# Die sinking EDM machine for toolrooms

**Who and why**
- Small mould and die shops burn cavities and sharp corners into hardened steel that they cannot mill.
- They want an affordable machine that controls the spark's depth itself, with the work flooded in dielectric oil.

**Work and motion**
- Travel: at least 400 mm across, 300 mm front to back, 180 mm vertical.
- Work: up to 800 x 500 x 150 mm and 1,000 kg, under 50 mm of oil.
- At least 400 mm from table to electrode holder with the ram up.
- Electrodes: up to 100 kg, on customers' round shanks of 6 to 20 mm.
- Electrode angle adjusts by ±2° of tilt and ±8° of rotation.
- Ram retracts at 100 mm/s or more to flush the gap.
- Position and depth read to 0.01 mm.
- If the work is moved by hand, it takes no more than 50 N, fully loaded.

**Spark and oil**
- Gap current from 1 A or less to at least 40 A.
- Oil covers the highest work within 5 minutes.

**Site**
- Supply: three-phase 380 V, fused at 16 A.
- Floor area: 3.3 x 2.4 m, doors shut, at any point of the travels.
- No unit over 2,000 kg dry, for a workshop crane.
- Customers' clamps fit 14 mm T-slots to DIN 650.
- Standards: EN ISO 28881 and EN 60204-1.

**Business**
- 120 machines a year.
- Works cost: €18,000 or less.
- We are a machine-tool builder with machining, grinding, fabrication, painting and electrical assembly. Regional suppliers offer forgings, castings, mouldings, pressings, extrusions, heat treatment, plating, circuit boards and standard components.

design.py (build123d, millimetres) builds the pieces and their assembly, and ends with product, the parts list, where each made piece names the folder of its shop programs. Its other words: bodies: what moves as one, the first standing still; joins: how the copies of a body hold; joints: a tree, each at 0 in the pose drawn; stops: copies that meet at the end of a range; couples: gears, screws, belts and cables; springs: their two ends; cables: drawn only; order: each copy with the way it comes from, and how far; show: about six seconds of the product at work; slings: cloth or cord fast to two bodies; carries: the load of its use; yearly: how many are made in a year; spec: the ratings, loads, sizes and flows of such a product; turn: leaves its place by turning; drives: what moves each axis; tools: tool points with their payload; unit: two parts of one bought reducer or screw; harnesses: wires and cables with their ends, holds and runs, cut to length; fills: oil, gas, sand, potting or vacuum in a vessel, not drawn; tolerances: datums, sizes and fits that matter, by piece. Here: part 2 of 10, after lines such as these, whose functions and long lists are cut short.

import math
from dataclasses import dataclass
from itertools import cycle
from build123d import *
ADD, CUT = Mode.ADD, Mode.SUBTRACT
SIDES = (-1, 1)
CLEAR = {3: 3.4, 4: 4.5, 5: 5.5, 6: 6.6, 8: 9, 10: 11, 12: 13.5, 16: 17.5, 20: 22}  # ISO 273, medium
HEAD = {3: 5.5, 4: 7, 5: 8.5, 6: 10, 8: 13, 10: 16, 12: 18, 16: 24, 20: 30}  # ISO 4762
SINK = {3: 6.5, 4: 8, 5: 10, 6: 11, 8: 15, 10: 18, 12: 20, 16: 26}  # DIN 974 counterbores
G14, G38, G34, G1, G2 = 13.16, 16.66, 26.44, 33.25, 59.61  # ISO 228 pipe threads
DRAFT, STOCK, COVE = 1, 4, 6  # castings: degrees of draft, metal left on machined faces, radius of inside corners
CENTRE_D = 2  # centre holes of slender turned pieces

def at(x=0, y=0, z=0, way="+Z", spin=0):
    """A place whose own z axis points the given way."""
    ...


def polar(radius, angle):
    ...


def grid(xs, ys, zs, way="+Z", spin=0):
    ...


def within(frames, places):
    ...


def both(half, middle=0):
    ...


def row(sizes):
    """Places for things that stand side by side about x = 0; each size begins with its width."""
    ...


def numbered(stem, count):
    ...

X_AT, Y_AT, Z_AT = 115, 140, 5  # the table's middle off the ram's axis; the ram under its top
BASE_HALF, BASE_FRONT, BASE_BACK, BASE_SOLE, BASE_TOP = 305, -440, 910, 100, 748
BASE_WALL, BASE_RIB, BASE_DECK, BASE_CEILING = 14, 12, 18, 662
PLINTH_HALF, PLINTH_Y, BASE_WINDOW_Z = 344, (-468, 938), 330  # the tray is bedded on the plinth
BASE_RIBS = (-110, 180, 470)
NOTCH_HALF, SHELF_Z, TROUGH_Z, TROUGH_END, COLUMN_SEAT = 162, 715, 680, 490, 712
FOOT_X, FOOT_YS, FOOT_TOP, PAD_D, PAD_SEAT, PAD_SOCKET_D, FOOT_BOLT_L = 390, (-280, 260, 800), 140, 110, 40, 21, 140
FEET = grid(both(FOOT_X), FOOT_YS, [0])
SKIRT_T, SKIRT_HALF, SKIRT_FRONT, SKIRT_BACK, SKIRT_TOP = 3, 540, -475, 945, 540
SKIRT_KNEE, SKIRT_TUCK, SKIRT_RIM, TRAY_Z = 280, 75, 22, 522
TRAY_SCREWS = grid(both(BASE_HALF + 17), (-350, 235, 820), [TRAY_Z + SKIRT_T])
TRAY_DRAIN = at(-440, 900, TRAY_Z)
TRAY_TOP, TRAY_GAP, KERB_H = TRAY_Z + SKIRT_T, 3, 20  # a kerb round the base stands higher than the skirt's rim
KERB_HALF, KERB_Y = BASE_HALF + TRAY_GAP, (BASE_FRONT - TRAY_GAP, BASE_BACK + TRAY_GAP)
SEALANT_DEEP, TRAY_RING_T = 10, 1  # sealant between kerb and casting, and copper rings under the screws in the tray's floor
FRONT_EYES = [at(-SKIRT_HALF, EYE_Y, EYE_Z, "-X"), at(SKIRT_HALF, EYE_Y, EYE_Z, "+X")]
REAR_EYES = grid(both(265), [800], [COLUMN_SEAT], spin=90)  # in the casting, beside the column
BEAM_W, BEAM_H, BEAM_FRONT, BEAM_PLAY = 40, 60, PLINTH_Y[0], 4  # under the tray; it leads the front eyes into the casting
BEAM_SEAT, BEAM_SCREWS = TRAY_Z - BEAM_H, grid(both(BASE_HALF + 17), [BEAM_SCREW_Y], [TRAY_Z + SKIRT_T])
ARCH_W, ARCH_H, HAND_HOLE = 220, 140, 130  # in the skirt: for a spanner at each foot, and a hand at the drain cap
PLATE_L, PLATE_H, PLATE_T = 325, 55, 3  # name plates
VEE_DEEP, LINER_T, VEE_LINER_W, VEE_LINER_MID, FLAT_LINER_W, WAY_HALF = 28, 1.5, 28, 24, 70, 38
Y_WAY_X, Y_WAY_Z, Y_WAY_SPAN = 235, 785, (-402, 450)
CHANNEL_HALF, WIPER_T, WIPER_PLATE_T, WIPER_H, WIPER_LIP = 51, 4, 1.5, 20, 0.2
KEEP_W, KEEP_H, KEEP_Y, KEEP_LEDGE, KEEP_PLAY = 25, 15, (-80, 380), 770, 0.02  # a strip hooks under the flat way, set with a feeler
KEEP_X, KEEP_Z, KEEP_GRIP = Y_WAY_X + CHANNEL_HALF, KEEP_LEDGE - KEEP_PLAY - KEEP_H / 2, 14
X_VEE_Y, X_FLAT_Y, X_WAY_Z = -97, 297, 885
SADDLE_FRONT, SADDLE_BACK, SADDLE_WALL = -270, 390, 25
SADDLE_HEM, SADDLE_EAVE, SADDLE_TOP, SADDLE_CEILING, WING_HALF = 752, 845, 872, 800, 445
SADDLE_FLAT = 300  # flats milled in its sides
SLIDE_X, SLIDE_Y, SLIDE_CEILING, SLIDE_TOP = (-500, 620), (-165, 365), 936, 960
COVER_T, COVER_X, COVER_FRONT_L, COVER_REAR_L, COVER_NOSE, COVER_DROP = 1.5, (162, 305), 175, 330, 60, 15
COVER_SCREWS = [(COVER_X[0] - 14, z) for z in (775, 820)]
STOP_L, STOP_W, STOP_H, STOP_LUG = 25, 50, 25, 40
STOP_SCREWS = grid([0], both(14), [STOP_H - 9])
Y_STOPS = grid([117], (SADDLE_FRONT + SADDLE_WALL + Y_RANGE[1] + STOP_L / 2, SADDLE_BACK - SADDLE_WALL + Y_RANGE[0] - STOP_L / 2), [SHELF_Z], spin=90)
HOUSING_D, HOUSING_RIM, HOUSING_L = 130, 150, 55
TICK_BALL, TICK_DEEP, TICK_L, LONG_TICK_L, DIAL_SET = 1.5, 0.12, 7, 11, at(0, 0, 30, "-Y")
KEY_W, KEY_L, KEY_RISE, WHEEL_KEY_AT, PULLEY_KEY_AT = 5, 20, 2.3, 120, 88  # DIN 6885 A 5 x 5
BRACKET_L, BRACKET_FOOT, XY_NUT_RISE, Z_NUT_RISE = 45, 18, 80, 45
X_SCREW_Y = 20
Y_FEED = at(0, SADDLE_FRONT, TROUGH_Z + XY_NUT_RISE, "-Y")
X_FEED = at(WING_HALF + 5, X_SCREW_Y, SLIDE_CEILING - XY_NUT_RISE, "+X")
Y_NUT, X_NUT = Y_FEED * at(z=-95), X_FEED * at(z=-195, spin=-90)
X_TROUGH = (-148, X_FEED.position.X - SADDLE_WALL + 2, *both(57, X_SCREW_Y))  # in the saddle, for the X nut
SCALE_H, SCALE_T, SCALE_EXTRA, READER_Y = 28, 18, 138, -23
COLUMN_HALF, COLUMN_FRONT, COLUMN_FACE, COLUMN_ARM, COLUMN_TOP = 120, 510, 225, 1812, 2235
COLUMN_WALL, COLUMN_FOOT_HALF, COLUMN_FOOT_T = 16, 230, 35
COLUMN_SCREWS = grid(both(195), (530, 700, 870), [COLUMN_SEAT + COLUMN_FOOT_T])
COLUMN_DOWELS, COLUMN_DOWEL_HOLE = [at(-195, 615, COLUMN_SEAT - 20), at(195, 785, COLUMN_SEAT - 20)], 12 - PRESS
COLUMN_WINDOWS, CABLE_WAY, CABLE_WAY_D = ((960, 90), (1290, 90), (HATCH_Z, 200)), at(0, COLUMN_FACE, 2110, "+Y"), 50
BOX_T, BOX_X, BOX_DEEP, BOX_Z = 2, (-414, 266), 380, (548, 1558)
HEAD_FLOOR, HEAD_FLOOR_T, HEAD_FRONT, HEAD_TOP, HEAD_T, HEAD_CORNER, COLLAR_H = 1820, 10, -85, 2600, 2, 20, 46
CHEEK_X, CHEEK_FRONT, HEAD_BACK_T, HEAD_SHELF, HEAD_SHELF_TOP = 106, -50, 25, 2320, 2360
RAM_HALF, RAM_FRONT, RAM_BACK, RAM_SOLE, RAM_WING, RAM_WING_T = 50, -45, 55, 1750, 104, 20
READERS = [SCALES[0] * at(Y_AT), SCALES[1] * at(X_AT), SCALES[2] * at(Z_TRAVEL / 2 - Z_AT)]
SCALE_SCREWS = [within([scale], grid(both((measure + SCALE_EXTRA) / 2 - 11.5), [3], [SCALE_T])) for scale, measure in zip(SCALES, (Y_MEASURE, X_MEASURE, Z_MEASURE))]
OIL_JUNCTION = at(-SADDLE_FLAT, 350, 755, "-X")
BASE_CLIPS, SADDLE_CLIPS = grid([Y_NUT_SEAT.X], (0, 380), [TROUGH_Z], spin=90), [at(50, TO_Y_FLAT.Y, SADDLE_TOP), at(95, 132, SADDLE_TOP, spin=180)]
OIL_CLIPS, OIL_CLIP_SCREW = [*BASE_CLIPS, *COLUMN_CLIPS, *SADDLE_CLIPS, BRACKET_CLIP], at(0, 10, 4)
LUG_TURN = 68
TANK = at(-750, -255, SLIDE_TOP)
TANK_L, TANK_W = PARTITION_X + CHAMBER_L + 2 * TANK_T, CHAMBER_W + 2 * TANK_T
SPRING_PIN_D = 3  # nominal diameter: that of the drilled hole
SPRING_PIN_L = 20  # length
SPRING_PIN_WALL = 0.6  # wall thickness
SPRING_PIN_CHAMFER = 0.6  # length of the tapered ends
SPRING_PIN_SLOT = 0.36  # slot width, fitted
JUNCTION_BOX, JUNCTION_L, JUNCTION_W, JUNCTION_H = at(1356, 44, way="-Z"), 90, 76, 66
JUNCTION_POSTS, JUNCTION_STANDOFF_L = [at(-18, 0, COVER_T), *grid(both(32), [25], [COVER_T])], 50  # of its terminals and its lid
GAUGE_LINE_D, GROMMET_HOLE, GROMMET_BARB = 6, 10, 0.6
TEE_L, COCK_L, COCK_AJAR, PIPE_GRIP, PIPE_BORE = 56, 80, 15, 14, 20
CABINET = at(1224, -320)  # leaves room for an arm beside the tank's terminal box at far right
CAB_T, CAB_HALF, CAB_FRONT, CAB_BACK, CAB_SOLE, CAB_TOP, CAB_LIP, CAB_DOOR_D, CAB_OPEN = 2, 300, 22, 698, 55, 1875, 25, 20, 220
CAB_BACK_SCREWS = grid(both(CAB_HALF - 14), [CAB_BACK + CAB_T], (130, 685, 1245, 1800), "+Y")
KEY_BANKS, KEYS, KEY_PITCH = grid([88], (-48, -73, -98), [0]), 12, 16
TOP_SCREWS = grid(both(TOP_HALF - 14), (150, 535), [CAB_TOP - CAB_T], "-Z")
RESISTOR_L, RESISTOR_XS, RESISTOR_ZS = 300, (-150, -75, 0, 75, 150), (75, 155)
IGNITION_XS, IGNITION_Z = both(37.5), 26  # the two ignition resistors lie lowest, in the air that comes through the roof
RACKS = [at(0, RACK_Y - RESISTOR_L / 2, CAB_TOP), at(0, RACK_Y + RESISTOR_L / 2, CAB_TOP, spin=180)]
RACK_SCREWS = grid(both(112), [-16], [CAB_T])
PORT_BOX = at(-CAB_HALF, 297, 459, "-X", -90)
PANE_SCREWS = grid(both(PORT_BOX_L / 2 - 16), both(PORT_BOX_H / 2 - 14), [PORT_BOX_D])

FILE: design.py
WELL_L, WELL_H, WELL_DEEP = 350, 175, 40  # the sockets stand in a well in the wall, so that hoods up to 80 high fit behind the pane
SOCKET_SEAT = PORT_BOX * at(z=-WELL_DEEP)
WELL = SOCKET_SEAT * at(-40, 42, -CAB_T)
SOCKETS = [at(x, y) for x, y in ((20, 85), (-140, 20), (60, 0))]
SOCKET_SCREWS = grid(both(52), both(16), [4])
SOCKET_H, PLUG_H = 29, 72  # a high hood with side entry
PLUG_GLAND = at(-24, -45, SOCKET_H + 48, "-Y")
NUT_SEAT = at(z=-2 * CAB_T, way="-Z")  # a clinch nut behind two sheets
BACK_NUTS, TOP_NUTS, RACK_NUTS = (within(screws, [NUT_SEAT]) for screws in (CAB_BACK_SCREWS, TOP_SCREWS, within(RACKS, RACK_SCREWS)))
ISOLATOR, ISOLATOR_W, ISOLATOR_H, ISOLATOR_SCREWS = at(CAB_HALF, 200, 1020, "+X", 90), 55, 64, grid(both(35), [0], [4])
MAINS_GLAND = at(CAB_HALF, 200, 130, "+X")
DOOR_SWITCH, DOOR_MAGNET, DOOR_SWITCH_SCREWS = at(-200, CAB_FRONT + 2 * CAB_T, 79, "+Y", 180), at(-200, CAB_T, 100, "+Y", 180), grid(both(11), [0], [0])


def behind(screws):
    """Clinch nuts behind the sheet whose face is z = 0."""
    return [at(screw.position.X, screw.position.Y, -CAB_T, "-Z") for screw in screws]


SOCKET_NUTS, PANE_NUTS, ISOLATOR_NUTS = (within([frame], behind(screws)) for frame, screws in ((SOCKET_SEAT, within(SOCKETS, SOCKET_SCREWS)), (PORT_BOX, PANE_SCREWS), (ISOLATOR, ISOLATOR_SCREWS)))

# ---- Boards: outline, posts, and each plug's place with its nets from pin 1 on
BOARD_T, BOARD_RISE, BOARD_HOLE = 1.6, 12, 4.3
BRANCHES, GATE_LINES = numbered("B", 10), [*numbered("G", KEYS), "0V"]
SENSE_LINES, LINK_LINES, ENCODER_LINES = ["SENSE-", "SENSE0", "SENSE+"], ["+12V", "RUN", "0V"], ["E5V", "E0V", "DATA+", "DATA-"]
SCALE_LINES, LIMIT_LINES = ["S5V", "S0V", "XA", "XB", "YA", "YB", "ZA", "ZB"], ["LOW_END", "TOP_END"]
SPARK_CHAIN = ["TANK_OK", "COOL"]  # before and behind the resistor bank's thermostat; the safety relay's second contact passes it on as READY
READOUT_LINES = [*SCALE_LINES[:2], *SCALE_LINES[1:]]  # the three scales' common return takes two cores
SIGNAL_LINES = [*READOUT_LINES, *ENCODER_LINES, *LIMIT_LINES, "F24V", "0V", "NO_FLAME", "TANK_OK", "CLOGGED"]  # F24V: behind the servo board's fuse
FET_XS, FET_LEGS, FET_LEG, FET_REACH = [s * (48 + 26 * k) for s in SIDES for k in range(5)[::s]], grid((-5.45, 0, 5.45), [0], [0]), 1.5, 20  # TO-247
FUSE_X, FUSE_Y, IGNITION_FUSE, FUSE_HOLE, SUB_HOLE, SUB_9, SUB_25 = -4, 19, (-74, -28), 2.7, 3.2, 25, 47.1  # fuse holders; D-sub holes, IEC 60807
POWER_BOARD = {
    "outline": (*both(175), -16, 88),
    "posts": [*grid(both(168), [-8], [0]), *grid(both(28), [24], [0]), *grid((-128, -32, 32, 128), [80], [0])],
    "plugs": {
        "J1": (0, -4, ["GAP+"]), "J2": (-22, -4, ["GAP+"]), "J3": (22, -4, ["GAP-"]), "J4": (-104, 78, BRANCHES[:5]), "J5": (96, 78, BRANCHES[5:]),
        "J6": (0, 80, GATE_LINES), "J7": (12.5, 68, GATE_LINES[10:]),
    },
}
IGNITION_BOARD = {
    "outline": (*both(90), *both(60)),
    "posts": grid((-83, 0, 83), both(53), [0]),
    "plugs": {
        "J1": (-60, -52, ["RAW+", "IGN-"]), "J2": (-25, -52, ["GAP+", "RETURN"]), "J3": (50, -52, ["RETURN", "IGN1", "IGN2", "RETURN"]),
        "J4": (55, 52, GATE_LINES[10:]), "J5": (18, -52, SENSE_LINES),
    },
}
PULSE_BOARD = {
    "outline": (*both(100), *both(45)),
    "posts": grid((-93, 32, 93), both(38), [0]),
    "plugs": {
        "J1": (72, -36, LINK_LINES), "J2": (65, 36, [*numbered("ON", KEYS), "CHARGE"]), "J3": (0, 36, [*numbered("OFF", KEYS), "DISCHARGE"]),
        "J4": (-65, 36, [*numbered("KEY", KEYS), "PULSE"]), "J5": (-65, -36, GATE_LINES),
    },
}
SERVO_BOARD = {
    "outline": (*both(80), *both(50)),
    "posts": grid((-73, 0, 73), both(43), [0]),
    "plugs": {
        "J1": (-20, -42, ["+24V", "0V", "READY", "CLOGGED", "TOUCH", "COIL", "F24V"]), "J2": (20, -42, SENSE_LINES), "J3": (52, -42, ["FEED", "MID"]), "J4": (-55, -42, LINK_LINES),
        "J5": (-52, 42, ["READY", "NOT_OFF", "NOT_DEEP", "SPARK", "GAP_ON"]), "J6": (-22, 42, ["+24V", "0V", "NOT_OFF", "NOT_DEEP", "METER", "0V"]),
        "J7": (36, 42, ["GAP_TOP", "GAP_SET", "GAP_FOOT", "WORK_TIME", "JUMP_TIME", "+12V", "JUMP_ON", "JOG", "0V"]),
    },
}
JUNCTION_BOARD = {
    "outline": (*both(110), *both(45)),
    "posts": grid((-103, 0, 103), both(38), [0]),
    "plugs": {
        "J1": (50, -30, SIGNAL_LINES), "J2": (-30, -30, SCALE_LINES[:4]), "J3": (-74, -30, [*SCALE_LINES[:2], *SCALE_LINES[4:6]]), "J4": (72, 30, [*SCALE_LINES[:2], *SCALE_LINES[6:]]),
        "J5": (28, 30, ENCODER_LINES), "J6": (-22, 32, ["F24V", "0V", LIMIT_LINES[0]]), "J7": (-50, 32, ["F24V", "0V", LIMIT_LINES[1]]), "J8": (-80, 32, ["F24V", "0V", "NO_FLAME"]),
        "J9": (-90, 0, ["F24V", "0V", "TANK_OK"]), "J10": (92, 0, ["F24V", "CLOGGED"]),
    },
}

# ---- The cabinet's chassis; x runs right, y up from the floor, z forward
CHASSIS_Y, CHASSIS_Z = 420, (620, 1820)
CHASSIS = at(0, CHASSIS_Y, 0, "-Y")
DUCT_L, DUCT_W, DUCT_NECK, DUCT_H, DUCT_ZS, SIDE_DUCT_X, FINGER_PITCH, FINGER_W = 510, 40, 35.6, 60, (650, 880, 1120), 250, 20, 12
DUCTS, DUCT_SCREWS = [*grid([-28], DUCT_ZS, [0]), at(SIDE_DUCT_X, (DUCT_ZS[0] + DUCT_ZS[2]) / 2, spin=90)], grid(both(230), [0], [2])
DIN_L, DIN_RAILS = 400, grid([-60], (765, 1000), [0])
END_CLIP, BLOCK, SAFETY_RELAY, CONTACTOR, CONTROL_SUPPLY = (9.5, 50, 35, 1), (44, 60, 70, 8), (45, 99, 114, 6), (45, 85, 102, 4), (40, 125, 114, 3)  # width, height, depth, poles
SMALL_BREAKER, PUMP_BREAKER, BREAKER, GAP_TERMINALS, DRIVE_TERMINALS = (36, 85, 73, 2), (45, 90, 78, 3), (54, 85, 73, 3), (90, 60, 62, 6), (62, 60, 62, 10)
INRUSH_LIMITER, GAP_CONTACTORS = (72, 90, 70, 6), (110, 122, 120, 6)
OUTPUT_RAIL = at(CAB_T - CAB_HALF + BOARD_RISE, 180, 880, "+X", 90)  # on the left wall, over the sockets
SERVO_DRIVE, DRIVE_H, DRIVE_SCREWS = at(195, 1000), 140, grid([0], both(78), [4])
CAPACITOR_XS, CAPACITOR_Y, CAPACITOR_H, POLE_HALF = (-150, -50, 50, 150), 1210, 149, 16
CAPACITORS, CAPACITOR_POLES = grid(CAPACITOR_XS, [CAPACITOR_Y], [0]), grid([0], both(POLE_HALF), [CAPACITOR_H])
BUSBAR_W, BUSBAR_T, SHUNT_L, SHUNT_T = 20, 5, 85, 6
PLUS_BAR, MINUS_BAR = within([at(0, CAPACITOR_Y)], CAPACITOR_POLES)
BLEEDER, BLEEDER_LUG = at(-245, 1310, spin=180), at(-188, 0, BUSBAR_T, spin=180)
PLUS_LUGS = [at(-100, 0, BUSBAR_T, spin=-90), at(188, 0, BUSBAR_T, spin=90), BLEEDER_LUG]  # the first points away from the minus bar, the second passes its end
MINUS_LUGS = [*grid((22, 100), [0], [BUSBAR_T], spin=90), BLEEDER_LUG]
SHUNT, SHUNT_LUG = MINUS_BAR * MINUS_LUGS[0], at(SHUNT_L, 0, SHUNT_T)
HEAT_SINK, SINK_H, SINK_SCREWS, SINK_TAPPED = at(0, 1420), 55, grid(both(186), both(80), [4]), 7
RECTIFIER, DIODE, MODULE_H, MODULE_SCREWS = at(110, -76, SINK_H), at(-120, -76, SINK_H), 28, grid(both(33), [0], [4])
RECTIFIER_LUGS = [*grid((-20, 0, 20), [10], [MODULE_H], spin=90), *grid(both(10), [-10], [MODULE_H], spin=-90)]  # three phases, minus, plus
DIODE_LUGS = grid(both(15), [0], [MODULE_H], spin=-90)
POWER_SEAT, FET_T, FET_PAD_T = at(0, -5, SINK_H), 5, 0.3
FETS, POWER_POSTS = within([POWER_SEAT], grid(FET_XS, [-FET_REACH], [0])), within([POWER_SEAT], POWER_BOARD["posts"])
IGNITION_BRIDGE, IGNITION_BRIDGE_H = at(190, 1720), 11
BLEEDER_L, BLEEDER_SCREWS = 140, grid([0], both(77), [2])
LACING_BARS, LACING_H, LACING_TAB = [at(0, 271, 1580), at(0, 177, 1790)], 25, 30


def rail_screws(length):
    return grid(both(length / 2 - 12), [0], [1])


CHASSIS_SCREWS = [*within(DIN_RAILS, rail_screws(DIN_L)), *within([SERVO_DRIVE], DRIVE_SCREWS), *within([HEAT_SINK], SINK_SCREWS), *within(DUCTS, DUCT_SCREWS), *within([BLEEDER], BLEEDER_SCREWS)]
CHASSIS_NUTS = behind([*CHASSIS_SCREWS, IGNITION_BRIDGE])

# ---- The resistors' terminals: a tab in front for each branch, and an ear behind on the common bar
RESISTORS = [place for z, spin in zip(RESISTOR_ZS[::-1], (180, 0)) for place in within(RACKS[:1], grid(RESISTOR_XS, [0], [z], "+Y", spin))]
BUS_VOLTS, ARC_VOLTS, FINE_OHMS, MEDIUM_OHMS, POWER_OHMS = 90, 25, 43, 22, 12  # 1.5, 3 and 8 x 5.4 A; with the ignition's 2 x 0.5 A, steps of 0.5 up to 49 A
BRANCH_OHMS = {"Fine resistor-1": FINE_OHMS, "Medium resistor-1": MEDIUM_OHMS, **dict.fromkeys(numbered("Power resistor-", 8), POWER_OHMS)}
BRANCH_AMPS = {name: round((BUS_VOLTS - ARC_VOLTS) / ohms, 1) for name, ohms in BRANCH_OHMS.items()}
TAB_X, EAR_X, EAR_T, EAR_AT, LOOM_Y = 37.5, 10, 1.5, 268, 170
RESISTOR_TAB, RESISTOR_EAR = at(TAB_X, 0, 22, "-Z"), at(EAR_X, (RESISTOR_ZS[0] - RESISTOR_ZS[1]) / 2, EAR_AT + EAR_T)
RESISTOR_BAR, EAR_HOLES = RACKS[0] * at(0, EAR_AT - BUSBAR_T, sum(RESISTOR_ZS) / 2, "+Y"), grid([x + s * EAR_X for x in RESISTOR_XS for s in SIDES], [0], [BUSBAR_T])
IGNITION_RESISTORS, IGNITION_TABS = within(RACKS[:1], grid(IGNITION_XS, [0], [IGNITION_Z], "+Y")), grid([0], [24], both(95, RESISTOR_L / 2), "+Y")  # their tabs point down through the roof
LOOM_X = RESISTOR_XS[-1] + TAB_X
RESISTOR_LUG = at(-LOOM_X - 5, 0, BUSBAR_T, spin=90)
ROOF_GROMMETS, ROOF_GROMMET_HOLE = [*grid(both(LOOM_X), [LOOM_Y], [CAB_TOP - CAB_T]), at(-LOOM_X, 485, CAB_TOP - CAB_T), at(0, 130, CAB_TOP - CAB_T), at(0, LOOM_Y, CAB_TOP - CAB_T)], 16
THERMOSTAT, THERMOSTAT_H, THERMOSTAT_SCREWS = at(0, -CAB_T, sum(RESISTOR_ZS) / 2, "-Y"), 12, grid([0], both(14), [1])  # on the front rack, in the hot air
THERMOSTAT_NUTS = within([THERMOSTAT], behind(THERMOSTAT_SCREWS))
THERMOSTAT_PAIR = (55, 215, 1862)  # where its plug meets the control loom, under the roof

# ---- Cable ways on the machine
BOX_WALL = BASE_BACK + BOX_T
BOX_RAIL, BOX_RAIL_L = at(25, BOX_WALL + BOARD_RISE, 760, "+Y", 180), 220
BONDING_POST, BONDING_POST_L, BONDING_HOLE = at(88, BASE_BACK, 960, "+Y", 90), 15, 20  # on the column's bare back, through the rear box
BOX_ENTRIES, BOX_ENTRY_D = grid([BOX_X[0] + BOX_T], [BASE_BACK + BOX_DEEP - 60], (582, 612), "-X"), 25
COLUMN_ENTRY, COLUMN_ENTRY_D = at(0, BASE_BACK, COLUMN_WINDOWS[1][0], "+Y"), 80
GAP_GLAND, DRIVE_GLAND, SIGNAL_GLAND, OIL_GLAND = [at(x, y, BOX_Z[0], "-Z") for x, y in ((41, 975), (-20, 975), (-160, 1040), (-300, 975))]
TABLE_GLAND, FLAME_GLAND, ELBOW_GLAND = at(BOX_X[1], 1040, 610, "+X"), at(150, BASE_BACK, 1500, "-Y"), at(35, 165, HEAD_FLOOR, spin=LUG_TURN)
GLAND_PLAY, GLAND_THREAD, ELBOW_DROP, ELBOW_REACH = 0.3, 8, 30, 42
TIE_L, TIE_W, TIE_H, TIE_MOUNT_H, TIE_MOUNT_FLOOR, STUD_FOOT = 40, 16, 3, 8, 2, 3
SUPPLE_D, CABLE_BEND_R, PLUG_LENGTHS = 6, 45, {"ferrule": 5, "ring": 11, "header": 6, "M12": 40, "M17": 52}  # thinner cables stay as they are bent
COLUMN_MOUNTS = [*grid([COLUMN_HALF - COLUMN_WALL], [800], (1740, 2000), "-X"), at(COLUMN_HALF, 700, 1500, "+X", 90)]
HEAD_MOUNTS = [*grid(both(95), [60], [HEAD_SHELF_TOP], spin=90), *grid([-CHEEK_X], [-44], (2270, 2070), "+X"), at(CHEEK_X, -44, 2270, "-X")]
RAM_MOUNT = at(24, RAM_FRONT, 2150, "-Y", 90)
TIE_MOUNTS = [*COLUMN_MOUNTS, *HEAD_MOUNTS, RAM_MOUNT]
CHAIN_R, CHAIN_H, CHAIN_W, CHAIN_ROOM, CHAIN_PITCH, Y_LINKS, X_LINKS = 38, 22, 41, (18, 30), 26, 9, 11  # drag chain 18 x 30; links outside the bend
CHAIN_LOOP, CHAIN_TIE, CHAIN_SCREWS = 2 * CHAIN_R + CHAIN_H, CHAIN_PITCH + TIE_L / 2 + 1, grid([-CHAIN_PITCH / 2], both(10.5), [2])
CHAIN_SPLIT = 6, 11  # the cables are pressed in through the outer cross bars
CHAIN_END_W, CHAIN_END_T = 60, 1
CHAIN_END_SCREWS = grid([-CHAIN_PITCH / 2], both(CHAIN_END_W / 2 - 5), [-CHAIN_H - CHAIN_END_T], "-Z")
SHELF_T, Y_SHELF_Z, X_SHELF_Z = 3, 600, SADDLE_EAVE + 5
Y_CHAIN, X_CHAIN = at(365, 255, Y_SHELF_Z, spin=-90), at(250, 434, X_SHELF_Z, spin=180)
Y_CARRIER, X_CARRIER = Y_CHAIN * at(-Y_AT, 0, CHAIN_LOOP + CHAIN_END_T), X_CHAIN * at(-X_AT, 0, CHAIN_LOOP + CHAIN_END_T)
SHELF_SCREWS = grid((0, 55, 110), [SADDLE_BACK + SHELF_T], [815], "+Y")

# ---- Where boards, rail devices and earth studs stand in the machine
BOARDS = {
    "Power": (CABINET * CHASSIS * HEAT_SINK * POWER_SEAT, POWER_BOARD),
    "Ignition": (CABINET * CHASSIS * at(40, 1620, spin=180), IGNITION_BOARD),
    "Pulse": (CABINET * at(127, CAB_T, 1105, "+Y", 180), PULSE_BOARD),
    "Servo": (CABINET * at(-85, CAB_T, 1105, "+Y", 180), SERVO_BOARD),
    "Junction": (at(-110, BOX_WALL, 1020, "+Y", 180), JUNCTION_BOARD),
}
BOARD_POSTS = {name: within([seat], board["posts"]) for name, (seat, board) in BOARDS.items()}
WELD_POSTS = {
    "Chassis-1": BOARD_POSTS["Ignition"],
    "Cabinet door-1": [*BOARD_POSTS["Pulse"], *BOARD_POSTS["Servo"], *within([CABINET * DOOR_MAGNET], DOOR_SWITCH_SCREWS)],
    "Rear box-1": [*BOARD_POSTS["Junction"], *within([BOX_RAIL * at(z=-BOARD_RISE - 1)], rail_screws(BOX_RAIL_L))],
    "Junction box-1": within([TANK * JUNCTION_BOX], JUNCTION_POSTS),
    "Cabinet left-1": within([CABINET * OUTPUT_RAIL * at(z=-BOARD_RISE - 1)], rail_screws(BOX_RAIL_L)),
}
POST_SCREWS = {
    **{name: within(posts, [at(z=BOARD_RISE + BOARD_T)]) for name, posts in (*BOARD_POSTS.items(), ("magnet", WELD_POSTS["Cabinet door-1"][-2:]), ("terminals", WELD_POSTS["Junction box-1"][:1]))},
    "rail": within([BOX_RAIL], rail_screws(BOX_RAIL_L)),
    "lid": within(WELD_POSTS["Junction box-1"][1:], [at(z=BOARD_RISE + JUNCTION_STANDOFF_L + COVER_T)]),
    "output": within([CABINET * OUTPUT_RAIL], rail_screws(BOX_RAIL_L)),
}
RAIL_ROWS = [
    {"Rail end clip-1": END_CLIP, "Supply block-1": BLOCK, "Supply block-2": BLOCK, "Earth block-1": BLOCK, "Safety relay-1": SAFETY_RELAY, "Contactor-1": CONTACTOR, "Inrush limiter-1": INRUSH_LIMITER, "Contactor-2": CONTACTOR, "Rail end clip-2": END_CLIP},
    {"Rail end clip-3": END_CLIP, "Control supply-1": CONTROL_SUPPLY, **dict.fromkeys(numbered("Control breaker-", 3), SMALL_BREAKER), "Pump breaker-1": PUMP_BREAKER, "Main breaker-1": BREAKER, "Gap breaker-1": BREAKER, "Rail end clip-4": END_CLIP},
    {"Rail end clip-5": END_CLIP, "Gap terminals-1": GAP_TERMINALS, "Drive terminals-1": DRIVE_TERMINALS, "Rail end clip-6": END_CLIP},
    {"Rail end clip-7": END_CLIP, "Gap contactors-1": GAP_CONTACTORS, "Rail end clip-8": END_CLIP},
]
RAIL_DEVICES = {name: (rail * place, size) for rail, devices in zip([*within([CABINET * CHASSIS], DIN_RAILS), BOX_RAIL, CABINET * OUTPUT_RAIL], RAIL_ROWS) for (name, size), place in zip(devices.items(), row(devices.values()))}
EARTH_STUDS = {  # the wire leaves along x
    "Cabinet right-1": [CABINET * at(CAB_HALF - CAB_T, 340, 1040, "-X"), CABINET * at(CAB_HALF - CAB_T, 150, 1530, "-X")],
    "Cabinet left-1": [CABINET * at(CAB_T - CAB_HALF, 220, 700, "+X")],
    "Cabinet door-1": [CABINET * at(100, CAB_T, 870, "+Y", -90)],
    "Rear box-1": [at(180, BOX_WALL, 830, "+Y", 180)],
    "Tank right wall-1": [TANK * at(TANK_L, 485, 230, "+X")],
}


# ======== Features


def block(x0, x1, y0, y1, z0, z1, mode=ADD):
    with Locations(((x0 + x1) / 2, (y0 + y1) / 2, (z0 + z1) / 2)):
        Box(abs(x1 - x0), abs(y1 - y0), abs(z1 - z0), mode=mode)


def outline(points):
    """A face through corners (u, v) or (u, v, radius)."""
    if sum(a[0] * b[1] - b[0] * a[1] for a, b in zip(points, [*points[1:], points[0]])) < 0:
        points = points[::-1]
    with BuildSketch(mode=Mode.PRIVATE) as sketch:
        Polygon(*[p[:2] for p in points], align=None)
        for radius in sorted({p[2] for p in points if len(p) > 2 and p[2]}):
            corners = [p[:2] for p in points if p[2:] == (radius,)]
            fillet([v for v in sketch.vertices() if any(math.dist((v.X, v.Y), c) < 1e-4 for c in corners)], radius)
    return sketch.sketch


def rect(u0, u1, v0, v1, radius=0):
    return [(u0, v0, radius), (u1, v0, radius), (u1, v1, radius), (u0, v1, radius)]


def mirrored(half):
    """A whole outline from its right half."""
    return [*half, *[(-p[0], *p[1:]) for p in reversed(half)]]


def prism(axis, points, start, end, mode=ADD):
    """An outline extruded along X (y, z), Y (x, z) or Z (x, y)."""
    low, high = sorted((start, end))
    plane = {"X": Plane.YZ.offset(low), "Y": Plane.XZ.offset(-high), "Z": Plane.XY.offset(low)}[axis]
    extrude(plane * outline(points), high - low, dir=plane.z_dir, mode=mode)


def tapered(axis, points, start, end, cove=0):
    """A solid whose outline narrows by the draft from start to end along X or Z, with its far edges rounded."""
    face = (Plane.YZ if axis == "X" else Plane.XY).offset(start) * outline(points).face()
    face = face if end > start else -face
    solid = Solid.extrude_taper(face, face.normal_at() * abs(end - start), DRAFT)
    return solid.fillet(cove, solid.faces().sort_by(Axis((0, 0, 0), face.normal_at()))[-1].edges()) if cove else solid


def drafted(axis, points, start, end, mode=ADD, cove=0):
    add(tapered(axis, points, start, end, cove), mode=mode)


def parted(axis, points, parting, low, high, mode=ADD, cove=0):
    """An outline drafted both ways from the parting line."""
    add(tapered(axis, points, parting, low, cove) + tapered(axis, points, parting, high, cove), mode=mode)


def coved(level):
    """Rounds the roots of what stands on the faces at a height."""
    floors = faces().filter_by(Axis.Z).filter_by_position(Axis.Z, level - 0.01, level + 0.01)
    fillet([edge for floor in floors for wire in floor.inner_wires() for edge in wire.edges()], COVE - 1)


def milled(cuts):
    """Machined faces of a casting; each is the way that it looks, and the box that the cutter clears."""
    for _, *box in cuts:
        block(*box, CUT)


def turned(points, mode=ADD):
    """An outline (radius, z) revolved about z."""
    revolve(Plane.XZ * outline(points), Axis.Z, mode=mode)


def folded(axis, path, t, start, end, radius=None):
    """Sheet of thickness t on the left of a path, bent at its corners; the inside radius is t unless given."""
    radius = radius or t
    ways = [(Vector(*b) - Vector(*a)).normalized() for a, b in zip(path, path[1:])]
    near, far = [], []
    for point, before, after in zip(path, [ways[0], *ways], [*ways, ways[-1]]):
        turn = before.cross(after).Z
        shift = Vector(-before.Y - after.Y, before.X + after.X) * (t / (1 + before.dot(after)))
        radii = (0, 0) if abs(turn) < 1e-9 else (radius + t, radius) if turn > 0 else (radius, radius + t)
        near.append((*point, radii[0]))
        far.append((point[0] + shift.X, point[1] + shift.Y, radii[1]))
    prism(axis, near + far[::-1], start, end)


def pan(length, width, depth, t):
    """Sheet on z = 0 with four flanges bent up, relieved at the corners."""
    x, y = length / 2, width / 2
    folded("Y", [(-x, depth), (-x, 0), (x, 0), (x, depth)], t, *both(y - 2.5 * t))
    folded("X", [(-y, depth), (-y, 0), (y, 0), (y, depth)], t, *both(x - 2.5 * t))
    pads(grid(both(x - t / 2), [0], [0]), t, width - 2 * t - 0.4, 2.5 * t, depth)
    pads(grid([0], both(y - t / 2), [0]), length - 2 * t - 0.4, t, 2.5 * t, depth)


def rounds(places, d, z0, z1, mode=ADD):
    """A cylinder along the z axis of each place."""
    with Locations(*within(places, [at(z=(z0 + z1) / 2)])):
        Cylinder(d / 2, abs(z1 - z0), mode=mode)


def disc(d, z0, z1, mode=ADD):
    rounds([at()], d, z0, z1, mode)


def pads(places, length, width, z0, z1, mode=ADD):
    """A rectangular boss or opening along the z axis of each place."""
    with Locations(*within(places, [at(z=(z0 + z1) / 2)])):
        Box(length, width, abs(z1 - z0), mode=mode)


def hexagon(flats, z0, z1, mode=ADD):
    prism("Z", [polar(flats / math.sqrt(3), 60 * k) for k in range(6)], z0, z1, mode)


def tube(outside, bore, z0, z1):
    turned(rect(bore / 2, outside / 2, z0, z1))


def lead_ins(mouths, d, size=1):
    """A chamfer in the mouth of a bore."""
    with Locations(*within(mouths, [at(z=-size / 2)])):
        Cone(d / 2 - 0.5, d / 2 + size + 0.5, size + 1, mode=CUT)


def centre_hole(end):
    """60 degrees, for the tailstock."""
    revolve(end * (Plane.XZ * outline([(0, 0), (CENTRE_D / 2, 0), (0, -polar(CENTRE_D, 60)[1])])), end.z_axis, mode=CUT)


def clear_holes(screws, size, grip, sink=0):
    """Clearance holes under screws' heads, counterbored to the depth sink."""
    rounds(screws, CLEAR[size], -grip, 0, CUT)
    if sink:
        rounds(screws, SINK[size], 0, sink, CUT)


def tapped_holes(screws, size, grip, depth):
    """Threads that begin a grip's length under screws' heads."""
    rounds(screws, size, -grip - depth, -grip, CUT)


def gland_holes(glands, size, t):
    rounds(glands, size + GLAND_PLAY, -t, 0, CUT)


def seen_from(frame, places):
    return within([frame.inverse()], places)


def swept(path, d, bore=0, is_frenet=False):
    with BuildSketch(Plane(path @ 0, z_dir=path % 0), mode=Mode.PRIVATE) as section:
        Circle(d / 2)
        if bore:
            Circle(bore / 2, mode=CUT)
    sweep(section.sketch, path, is_frenet=is_frenet)


def bent(points, radius, d, bore=0):
    """Rod or pipe bent at its corners."""
    with BuildLine(mode=Mode.PRIVATE) as path:
        FilletPolyline(*points, radius=radius) if len(points) > 2 else Line(*points)
    swept(path.wire(), d, bore)


def threaded_end(end, thread):
    """A pipe's end brought down to its thread's diameter."""
    revolve(end * (Plane.XZ * outline(rect(thread / 2, thread, 0, PIPE_GRIP + 2))), end.z_axis, mode=CUT)


def draped(legs, pulls, d, bore):
    """Hose in straight legs and the bows between them; pulls say how far each bow keeps the way of its two legs."""
    with BuildLine(mode=Mode.PRIVATE) as path:
        lines = [Line(*leg) for leg in legs]
        for first, second, (out, back) in zip(lines, lines[1:], pulls):
            Bezier(first @ 1, first @ 1 + (first % 1) * out, second @ 0 - (second % 0) * back, second @ 0)
    swept(path.wire(), d, bore, is_frenet=True)


def vee_groove(u, top, stock=0):
    """The V of a way, with a relief at its root."""
    root = top - VEE_DEEP
    return [(u + du, z) for du, z in mirrored([(3, root - 4), (3, root + 3 + stock), (VEE_DEEP + 1, top + 1 + stock)])]


def vee_ridge(u, top):
    """What runs in that V, a liner's thickness off each flank; from right to left."""
    apex, sole = top - VEE_DEEP + LINER_T * math.sqrt(2), top + LINER_T
    return [(u + du, z) for du, z in mirrored([(sole - apex, sole), (5, apex + 5)])]


def engraved(marks, length):
    """Lines that a ball cutter draws along z from places on a rim, whose x axis points outward."""
    ball = TICK_BALL / 2
    with BuildPart(mode=Mode.PRIVATE) as line:
        turned([(0, -1), (ball, -1), (ball, length + ball, ball - 0.01), (0, length + ball)])
    add([mark * at(ball - TICK_DEEP) * line.part for mark in marks], mode=CUT)


def keyseat(d, z):
    prism("X", rect(*both(KEY_W / 2), *both(KEY_L / 2, z), 2.4), d / 2 - 3, d / 2, CUT)


def keyed_bore(d, z0, z1):
    disc(d, z0, z1, CUT)
    block(0, d / 2 + KEY_RISE, *both(KEY_W / 2), z0, z1, CUT)


def bracket_screws(rise):
    return grid(both(44), [BRACKET_FOOT - rise], (-10, 10 - BRACKET_L), "+Y")


def hanger_screws():
    return grid(both(22), [-XY_NUT_RISE - 13], (-11, 11 - BRACKET_L), "-Y")


def cover_screws(y, way):
    return [at(s * x, y, z, way) * at(z=COVER_T) for s in SIDES for x, z in COVER_SCREWS]


# ======== Standard parts


def make_cap_screw(d, length):
    with BuildPart() as screw:
        turned([(0, -length), (0.4 * d, -length), (d / 2, 0.1 * d - length), (d / 2, 0), (HEAD[d] / 2, 0), (HEAD[d] / 2, 0.9 * d), (HEAD[d] / 2 - 0.1 * d, d), (0, d)])
        hexagon(0.8 * d, 0.45 * d, d, CUT)
    return screw.part


def make_button_screw(d, length):
    with BuildPart() as screw:
        turned([(0, -length), (d / 2, -length), (d / 2, 0), (0.95 * d, 0), (0.95 * d, 0.55 * d, 0.45 * d), (0, 0.55 * d)])
        hexagon(0.6 * d, 0.2 * d, d, CUT)
    return screw.part


def make_set_screw(d, length):
    with BuildPart() as screw:
        disc(d, -length, 0)
        hexagon(d / 2, -d / 2, 0, CUT)
    return screw.part


def make_hex_nut(d, flats, height):
    with BuildPart() as nut:
        hexagon(flats, 0, height)
        disc(d, 0, height, CUT)
    return nut.part


def make_dowel(d, length):
    with BuildPart() as pin:
        disc(d, 0, length)
        chamfer(pin.edges().filter_by(GeomType.CIRCLE), d / 12)
    return pin.part


def make_spring_pin_pin():
    with BuildPart() as pin:
        with Locations((0, 0, -SPRING_PIN_L / 2)):
            Cylinder(SPRING_PIN_D / 2, SPRING_PIN_L)
            chamfer(pin.edges().filter_by(GeomType.CIRCLE), SPRING_PIN_CHAMFER, 0.5 * SPRING_PIN_WALL)
            Cylinder(SPRING_PIN_D / 2 - SPRING_PIN_WALL, SPRING_PIN_L, mode=Mode.SUBTRACT)
        with Locations((0, -SPRING_PIN_D / 2, -SPRING_PIN_L / 2)):
            Box(SPRING_PIN_SLOT, SPRING_PIN_D, SPRING_PIN_L, mode=Mode.SUBTRACT)
    return pin.part


def make_clinch_nut(d, outside, hole):
    with BuildPart() as nut:
        tube(outside, d, 0, 2)
        tube(hole, d, -0.9, 0)
    return nut.part


def make_grommet(hole, bore, t):
    with BuildPart() as grommet:
        tube(hole + 4, bore, t, t + 2)
        turned([(bore / 2, t), (hole / 2, t), (hole / 2, 0), (hole / 2 + GROMMET_BARB, 0), (hole / 2 - GROMMET_BARB, -4), (bore / 2, -4)])
    return grommet.part


def make_ring(outside, bore, length):
    with BuildPart() as ring:
        tube(outside, bore, 0, length)
    return ring.part


def make_levelling_bolt():
    with BuildPart() as bolt:
        disc(20, -FOOT_BOLT_L, 0)
        hexagon(30, 0, 12.5)
    return bolt.part

def make_eye_bolt():
    with BuildPart() as eye:
        turned([(0, -24), (8, -24), (8, 0), (18, 0), (18, 6), (11, 13), (0, 13)])
        with Locations(at(z=37, way="-Y")):
            Torus(25, 7)
    return eye.part


def make_hose_clip(d):
    with BuildPart() as clip:
        tube(d + 2, d, 0, 12)
        rounds([at(d / 2 + 5, 0, 6, "-Y")], 9.6, -12, 12)
    return clip.part


# ======== Base and skirt


def base_notch(stock=0):
    """The shelves for the stops and the trough of the Y screw."""
    return mirrored([(60 - stock / 2, TROUGH_Z + stock), (90 - stock / 2, SHELF_Z + stock), (145 - stock / 2, SHELF_Z + stock), (NOTCH_HALF - stock / 2, BASE_TOP + stock)])


def keep_groove():
    """In the outer side of the flat way, for the saddle's keep strip."""
    return rect(KEEP_X - KEEP_W - 1, KEEP_X, KEEP_LEDGE - KEEP_H - 1, KEEP_LEDGE)


def base_box(mode=ADD):
    """What stands above the tray."""
    drafted("Z", rect(*both(BASE_HALF), BASE_FRONT, BASE_BACK, 12), TRAY_Z, BASE_TOP, mode, COVE)


def scale_pads(mode=ADD):
    for screw in SCALE_SCREWS[0]:  # for the Y scale
        drafted("Z", rect(BASE_HALF - 12, BASE_HALF + 2 * STOCK, *both(28, screw.position.Y), 5), TRAY_Z, COLUMN_SEAT, mode)


def base_casting():
    """Moulded upside down, parted at the sole."""
    toe, web_top = FOOT_X + 40, FOOT_TOP + 110
    for y in FOOT_YS:  # outriggers with two webs each
        drafted("Z", rect(*both(toe), *both(52, y), 8), BASE_SOLE, web_top)
        drafted("Z", rect(*both(toe + 20), *both(36, y)), web_top, FOOT_TOP - 4, CUT, COVE)
    for s in SIDES:  # the webs end behind the bolt, so that a spanner swings over them
        prism("Y", [(s * (FOOT_X - 10), FOOT_TOP + 3), (s * toe, FOOT_TOP + 3), (s * toe, web_top), (s * BASE_HALF, web_top)], *PLINTH_Y, CUT)
    with Locations(*within(FEET, [at(z=FOOT_TOP)])):
        Cone(26, 22, 2 * STOCK)
    drafted("Z", rect(*both(PLINTH_HALF), *PLINTH_Y, 24), BASE_SOLE, TRAY_Z + STOCK)
    base_box()
    coved(TRAY_Z + STOCK)
    prism("X", [(BEAM_FRONT, BEAM_SEAT + STOCK), (BASE_FRONT - 3, BEAM_SEAT + STOCK, COVE - 1), (BASE_FRONT - 1, TRAY_Z + 20), (BEAM_FRONT, TRAY_Z + 20)], *both(PLINTH_HALF), CUT)
    prism("X", [(BASE_RIBS[-1], COLUMN_SEAT + STOCK), (BASE_BACK, COLUMN_SEAT + STOCK), (BASE_BACK, BASE_TOP), (BASE_RIBS[-1] - 4, BASE_TOP)], *both(BASE_HALF), CUT)
    prism("Y", base_notch(STOCK), BASE_FRONT, BASE_RIBS[-1], CUT)
    prism("X", [(BASE_RIBS[-1] - 8, TROUGH_Z), (BASE_RIBS[-1], TROUGH_Z), (BASE_RIBS[-1], COLUMN_SEAT + STOCK)], *both(NOTCH_HALF))
    for x in both(Y_WAY_X):
        drafted("Z", rect(*both(WAY_HALF, x), *Y_WAY_SPAN, 4), BASE_TOP, Y_WAY_Z + STOCK)
    coved(BASE_TOP)
    scale_pads()
    drafted("Z", rect(*both(75), PLINTH_Y[1] - 10, PLINTH_Y[1] + STOCK, 4), BASE_SOLE, BASE_SOLE + 26)  # pad of the ingate


def base_cores(reach=10):
    """A core for each bay; they meet in the ribs' openings, and rest in windows in the sides"""
    wide, narrow, sole, step = PLINTH_HALF - BASE_WALL, BASE_HALF - BASE_WALL, BASE_SOLE, TRAY_Z - 28
    lean = (step - sole) * math.tan(math.radians(DRAFT))
    lower = [(wide - 7 + lean, sole), (wide - 7, step), (narrow, step)]
    under_ways = [(narrow - 4, BASE_TOP - BASE_DECK), *[(x + 10, z - BASE_DECK) for x, z in base_notch()[3::-1]]]
    front, back = PLINTH_Y[0] + BASE_WALL + 7, PLINTH_Y[1] - BASE_WALL - 7
    ends = [(front - lean, sole), (front - 1, BEAM_SEAT - 42), (BEAM_FRONT + BEAM_W + 1 + BASE_WALL, BEAM_SEAT - 42), (BASE_FRONT + BASE_WALL + 4, BASE_TOP), (BASE_BACK - BASE_WALL - 4, BASE_TOP), (BASE_BACK - BASE_WALL, step), (back, step), (back + lean, sole)]
    walls, cores = (PLINTH_Y[0], *BASE_RIBS, PLINTH_Y[1]), []
    for y0, y1 in zip(walls, walls[1:]):
        with BuildPart(mode=Mode.PRIVATE) as core:
            prism("Y", mirrored(lower + (under_ways if y1 in BASE_RIBS else [(narrow - 3, BASE_CEILING)])), y0 + BASE_RIB / 2, y1 - BASE_RIB / 2)
            prism("X", ends, *both(PLINTH_HALF), Mode.INTERSECT)
            fillet([edge for edge in core.edges() if edge.center().Z > sole + 1], COVE)
            block(*both(PLINTH_HALF), y0, y1, sole - reach, sole)
            rounds([at(0, (y0 + y1) / 2, BASE_WINDOW_Z, "+X")], 170, *both(PLINTH_HALF))
            prism("Y", rect(*both(190), 220, 540, 80), max(y0, BASE_RIBS[0] - BASE_RIB), min(y1, BASE_RIBS[-1] + BASE_RIB))
        cores.append(core.part)
    return cores


def base_faces():
    top = Y_WAY_Z + 2 * STOCK
    return [
        ("+Z", *both(BASE_HALF), BASE_FRONT, BASE_BACK, Y_WAY_Z, top),
        ("+Z", *both(BASE_HALF), BASE_RIBS[-1] - 6, BASE_BACK, COLUMN_SEAT, top),
        *[("+Z", s * BASE_HALF, s * FOOT_X, *PLINTH_Y, TRAY_Z, top) for s in SIDES],
        ("+Z", *both(FOOT_X), BASE_BACK, BASE_BACK + 60, TRAY_Z, top),
        ("+Z", *both(FOOT_X), BASE_FRONT - 60, BASE_FRONT, BEAM_SEAT, top),
        *[("+Z", s * BASE_HALF, s * FOOT_X, BEAM_FRONT, BEAM_FRONT + BEAM_W + 1, BEAM_SEAT, top) for s in SIDES],
        *[("+Z", *both(26, foot.position.X), *both(26, foot.position.Y), FOOT_TOP, top) for foot in FEET],
        ("+Y", *both(90), PLINTH_Y[1] + 1, PLINTH_Y[1] + 12, BASE_SOLE - 10, BASE_SOLE + 40),
    ]


def make_base():
    with BuildPart() as base:
        base_casting()
        add(base_cores(), mode=CUT)
        milled(base_faces())
        prism("Y", base_notch(), BASE_FRONT, TROUGH_END, CUT)
        prism("Y", vee_groove(-Y_WAY_X, Y_WAY_Z), *Y_WAY_SPAN, CUT)
        prism("Y", keep_groove(), *Y_WAY_SPAN, CUT)
        rounds(FEET, 20, BASE_SOLE, FOOT_TOP, CUT)
        rounds(COLUMN_DOWELS, COLUMN_DOWEL_HOLE, -3, 20, CUT)
        tapped_holes(COLUMN_SCREWS, 20, COLUMN_FOOT_T, 35)
        tapped_holes(TRAY_SCREWS, 8, SKIRT_T, 16)
        tapped_holes(BEAM_SCREWS, 12, SKIRT_T + BEAM_H, 30)
        tapped_holes(REAR_EYES, 16, 0, 30)
        tapped_holes(within([Y_NUT], bracket_screws(XY_NUT_RISE)), 8, BRACKET_FOOT, BASE_DECK)
        tapped_holes(within(Y_STOPS, STOP_SCREWS), 8, STOP_H - 9, BASE_DECK)
        tapped_holes(SCALE_SCREWS[0], 4, SCALE_T, 10)
        tapped_holes(within(BASE_CLIPS, [OIL_CLIP_SCREW]), 4, 4, 10)
    return base.part


def pad_casting():
    turned([(0, 0), (PAD_D / 2, 0), (PAD_D / 2 - 0.5, 14, 4), (24, PAD_SEAT + 5, 4), (0, PAD_SEAT + 5)])


def make_levelling_pad():
    with BuildPart() as pad:
        pad_casting()
        disc(PAD_SOCKET_D, PAD_SEAT, PAD_SEAT + 5, CUT)
    return pad.part


def make_skirt_right():
    tuck = Plane((SKIRT_HALF - SKIRT_TUCK, 0, BASE_SOLE), x_dir=(0, 1, 0), z_dir=(SKIRT_KNEE - BASE_SOLE, 0, -SKIRT_TUCK))
    with BuildPart() as side:
        folded("Y", [(SKIRT_HALF - SKIRT_TUCK, BASE_SOLE), (SKIRT_HALF, SKIRT_KNEE), (SKIRT_HALF, SKIRT_TOP), (SKIRT_HALF - SKIRT_RIM, SKIRT_TOP)], SKIRT_T, SKIRT_FRONT + SKIRT_T, SKIRT_BACK - SKIRT_T)
        clear_holes(FRONT_EYES[1:], 16, SKIRT_T)
        for y in FOOT_YS:
            extrude(tuck * outline(rect(*both(ARCH_W / 2, y), *both(ARCH_H), 30)), 2 * SKIRT_T, both=True, mode=CUT)
    return side.part


def make_skirt_left():
    with BuildPart() as side:
        mirror(make_skirt_right(), Plane.YZ)
    return side.part


def skirt_end():
    """The face lies on y = 0; its rim is bent in between those of the sides."""
    rim = SKIRT_HALF - SKIRT_RIM - 0.5
    prism("Y", mirrored([(SKIRT_HALF - SKIRT_TUCK, BASE_SOLE), (SKIRT_HALF, SKIRT_KNEE, 6), (SKIRT_HALF, SKIRT_TOP, 6), (rim + SKIRT_T, SKIRT_TOP), (rim + SKIRT_T, SKIRT_TOP - 8)]), 0, SKIRT_T)
    folded("X", [(SKIRT_RIM, SKIRT_TOP), (0, SKIRT_TOP), (0, SKIRT_TOP - 8)], SKIRT_T, *both(rim))


def make_skirt_front():
    with BuildPart() as front:
        skirt_end()
    return front.part


def make_skirt_back():
    with BuildPart() as back:
        skirt_end()
        prism("Y", rect(*both(HAND_HOLE / 2, -TRAY_DRAIN.position.X), TRAY_Z - 30 - HAND_HOLE, TRAY_Z - 30, 30), 0, SKIRT_T, CUT)
    return back.part


def tray_opening():
    """Two of its corners follow the kerbs' bends."""
    return [(-KERB_HALF, KERB_Y[0], SKIRT_T), (KERB_HALF, KERB_Y[0]), (KERB_HALF, KERB_Y[1], SKIRT_T), (-KERB_HALF, KERB_Y[1])]


def make_drip_tray():
    with BuildPart() as tray:
        block(*both(SKIRT_HALF - SKIRT_T), SKIRT_FRONT + SKIRT_T, SKIRT_BACK - SKIRT_T, TRAY_Z, TRAY_Z + SKIRT_T)
        prism("Z", tray_opening(), TRAY_Z, TRAY_TOP, CUT)
        clear_holes(TRAY_SCREWS, 8, SKIRT_T)
        clear_holes(BEAM_SCREWS, 12, SKIRT_T)
        rounds([TRAY_DRAIN], G38, 0, SKIRT_T, CUT)
    return tray.part


def make_tray_kerb():
    """Along one side and one end of the tray's opening."""
    x, y = KERB_HALF + SKIRT_T, (KERB_Y[1] - KERB_Y[0]) / 2 + SKIRT_T
    with BuildPart() as kerb:
        folded("Z", [(x, -y), (x, y), (-KERB_HALF, y)], SKIRT_T, 0, KERB_H)
    return kerb.part


def make_tray_sealant():
    """It leads the oil that runs down the casting over the kerb, into the tray."""
    top = TRAY_TOP + KERB_H
    with BuildPart() as bead:
        prism("Z", tray_opening(), top - SEALANT_DEEP, top)
        base_box(CUT)
        scale_pads(CUT)
        block(BASE_HALF, KERB_HALF, BASE_FRONT, BASE_BACK, top - SEALANT_DEEP, top)  # the pads are milled back
    return bead.part


def beam_recess():
    """Where the lifting beam passes in front of the base."""
    return rect(*both(BASE_HALF + BEAM_PLAY), BASE_FRONT - BEAM_PLAY, BASE_FRONT + BEAM_W)


def make_lifting_beam():
    with BuildPart() as beam:
        block(*both(SKIRT_HALF - SKIRT_T), BEAM_FRONT, BEAM_FRONT + BEAM_W, BEAM_SEAT, TRAY_Z)
        prism("Z", beam_recess(), BEAM_SEAT, TRAY_Z, CUT)
        clear_holes(BEAM_SCREWS, 12, SKIRT_T + BEAM_H)
        tapped_holes(FRONT_EYES, 16, SKIRT_T, 28)
    return beam.part


def make_name_plate():
    with BuildPart() as plate:
        prism("Z", rect(*both(PLATE_L / 2), *both(PLATE_H / 2), 2), 0, PLATE_T)
    return plate.part


# ======== Saddle, slide and table


def y_channel(s, stock=0):
    """The saddle's channel over a Y way; the left one has the ridge."""
    x, sole, half = s * Y_WAY_X, Y_WAY_Z + LINER_T - stock, CHANNEL_HALF - stock
    ridge = vee_ridge(x, Y_WAY_Z - stock) if s < 0 else []
    return [(x - half, SHELF_Z), (x + half, SHELF_Z), (x + half - stock / 2, sole), *ridge, (x - half + stock / 2, sole)]


def saddle_casting():
    """Parted at the eaves."""
    front, back, top, nose = SADDLE_FRONT - STOCK - 2, SADDLE_BACK + STOCK + 2, SADDLE_TOP + STOCK, X_FEED.position.X + STOCK
    wing = (X_VEE_Y - WAY_HALF - STOCK, X_FLAT_Y + WAY_HALF + STOCK)
    prism("Y", mirrored([(140, SHELF_Z + 5), (156, SADDLE_HEM), (BASE_HALF - 2, SADDLE_HEM), (BASE_HALF, SADDLE_EAVE), (129, top)]), front, back)
    prism("Y", mirrored([(BASE_HALF - 14, SADDLE_CEILING - 4), (nose, 841), (nose, top)]), *wing)
    for y in (X_VEE_Y, X_FLAT_Y):
        prism("X", [(y + u, z) for u, z in mirrored([(WAY_HALF + STOCK, top), (WAY_HALF + STOCK - 1, X_WAY_Z + STOCK)])], *both(nose))
    prism("X", [(X_SCREW_Y + u, z, r) for u, z, r in mirrored([(70, SADDLE_CEILING - 10, COVE), (72, SADDLE_EAVE, 0)])], BASE_HALF - 14, nose)  # keel under the X screw
    rounds([Y_FEED, X_FEED], HOUSING_D, -SADDLE_WALL - 8, 2 * STOCK)
    with BuildPart(mode=Mode.PRIVATE) as draft:
        for plan in (rect(*both(BASE_HALF + 4), front, back), rect(*both(WING_HALF + 1), *wing), rect(0, nose, *both(76, X_SCREW_Y))):
            parted("Z", plan, SADDLE_EAVE, TROUGH_Z, SLIDE_CEILING)
    add(draft.part, mode=Mode.INTERSECT)
    for s in SIDES:
        prism("Y", y_channel(s, STOCK), front, back, CUT)
    inner = SADDLE_FRONT + SADDLE_WALL, SADDLE_BACK - SADDLE_WALL
    drafted("Z", rect(*both(196), inner[0] + STOCK, inner[1] - STOCK, 12), TROUGH_Z, SADDLE_CEILING, CUT, COVE)
    for y0, y1 in ((inner[0] + 14, -122), (92, 275), (305, inner[1] - 14)):
        drafted("Z", rect(*both(180), y0, y1, 12), SADDLE_CEILING, SADDLE_EAVE - 1, CUT, COVE)


def saddle_core():
    return tapered("Z", rect(*X_TROUGH, 12), SLIDE_CEILING, SADDLE_CEILING + 15, COVE)


def saddle_faces():
    low, high, boss = TROUGH_Z, SLIDE_CEILING, X_FEED.position.X
    lands = (SADDLE_FRONT - 10, X_VEE_Y - WAY_HALF), (X_VEE_Y + WAY_HALF, X_FLAT_Y - WAY_HALF), (X_FLAT_Y + WAY_HALF, SADDLE_BACK + 10)
    return [
        ("-Y", *both(WING_HALF), SADDLE_FRONT - 10, SADDLE_FRONT, low, high),
        ("+Y", *both(WING_HALF), SADDLE_BACK, SADDLE_BACK + 10, low, high),
        ("+X", boss, boss + 10, *both(80, X_SCREW_Y), low, high),
        *[("+Z", -boss, boss - SADDLE_WALL * (k == 1), *land, SADDLE_TOP, high) for k, land in enumerate(lands)],
        *[("+Z", *both(boss), *both(WAY_HALF + STOCK, y), X_WAY_Z, high) for y in (X_VEE_Y, X_FLAT_Y)],
        *[("-Z", *both(STOP_W / 2 + 5, Y_STOPS[0].position.X), y, y + 40 * s, low, SADDLE_HEM) for s, y in ((1, SADDLE_FRONT + SADDLE_WALL), (-1, SADDLE_BACK - SADDLE_WALL))],  # where the stops strike
        ("+X", SADDLE_FLAT, BASE_HALF + 5, *both(32, READERS[0].position.Y), low, SADDLE_CEILING - 6),
        ("-X", -BASE_HALF - 5, -SADDLE_FLAT, *both(20, OIL_JUNCTION.position.Y), low, SADDLE_CEILING - 4),
    ]


def screw_slot(feed):
    """The open slot through which a feed screw drops into the saddle's wall."""
    u, z, s = (feed.position.Y, feed.position.Z, 1) if feed is X_FEED else (feed.position.X, feed.position.Z, -1)
    return [(u - 16, z - 16 * s, 15), (u + 16, z - 16 * s, 15), (u + 16, z + 90 * s), (u - 16, z + 90 * s)]
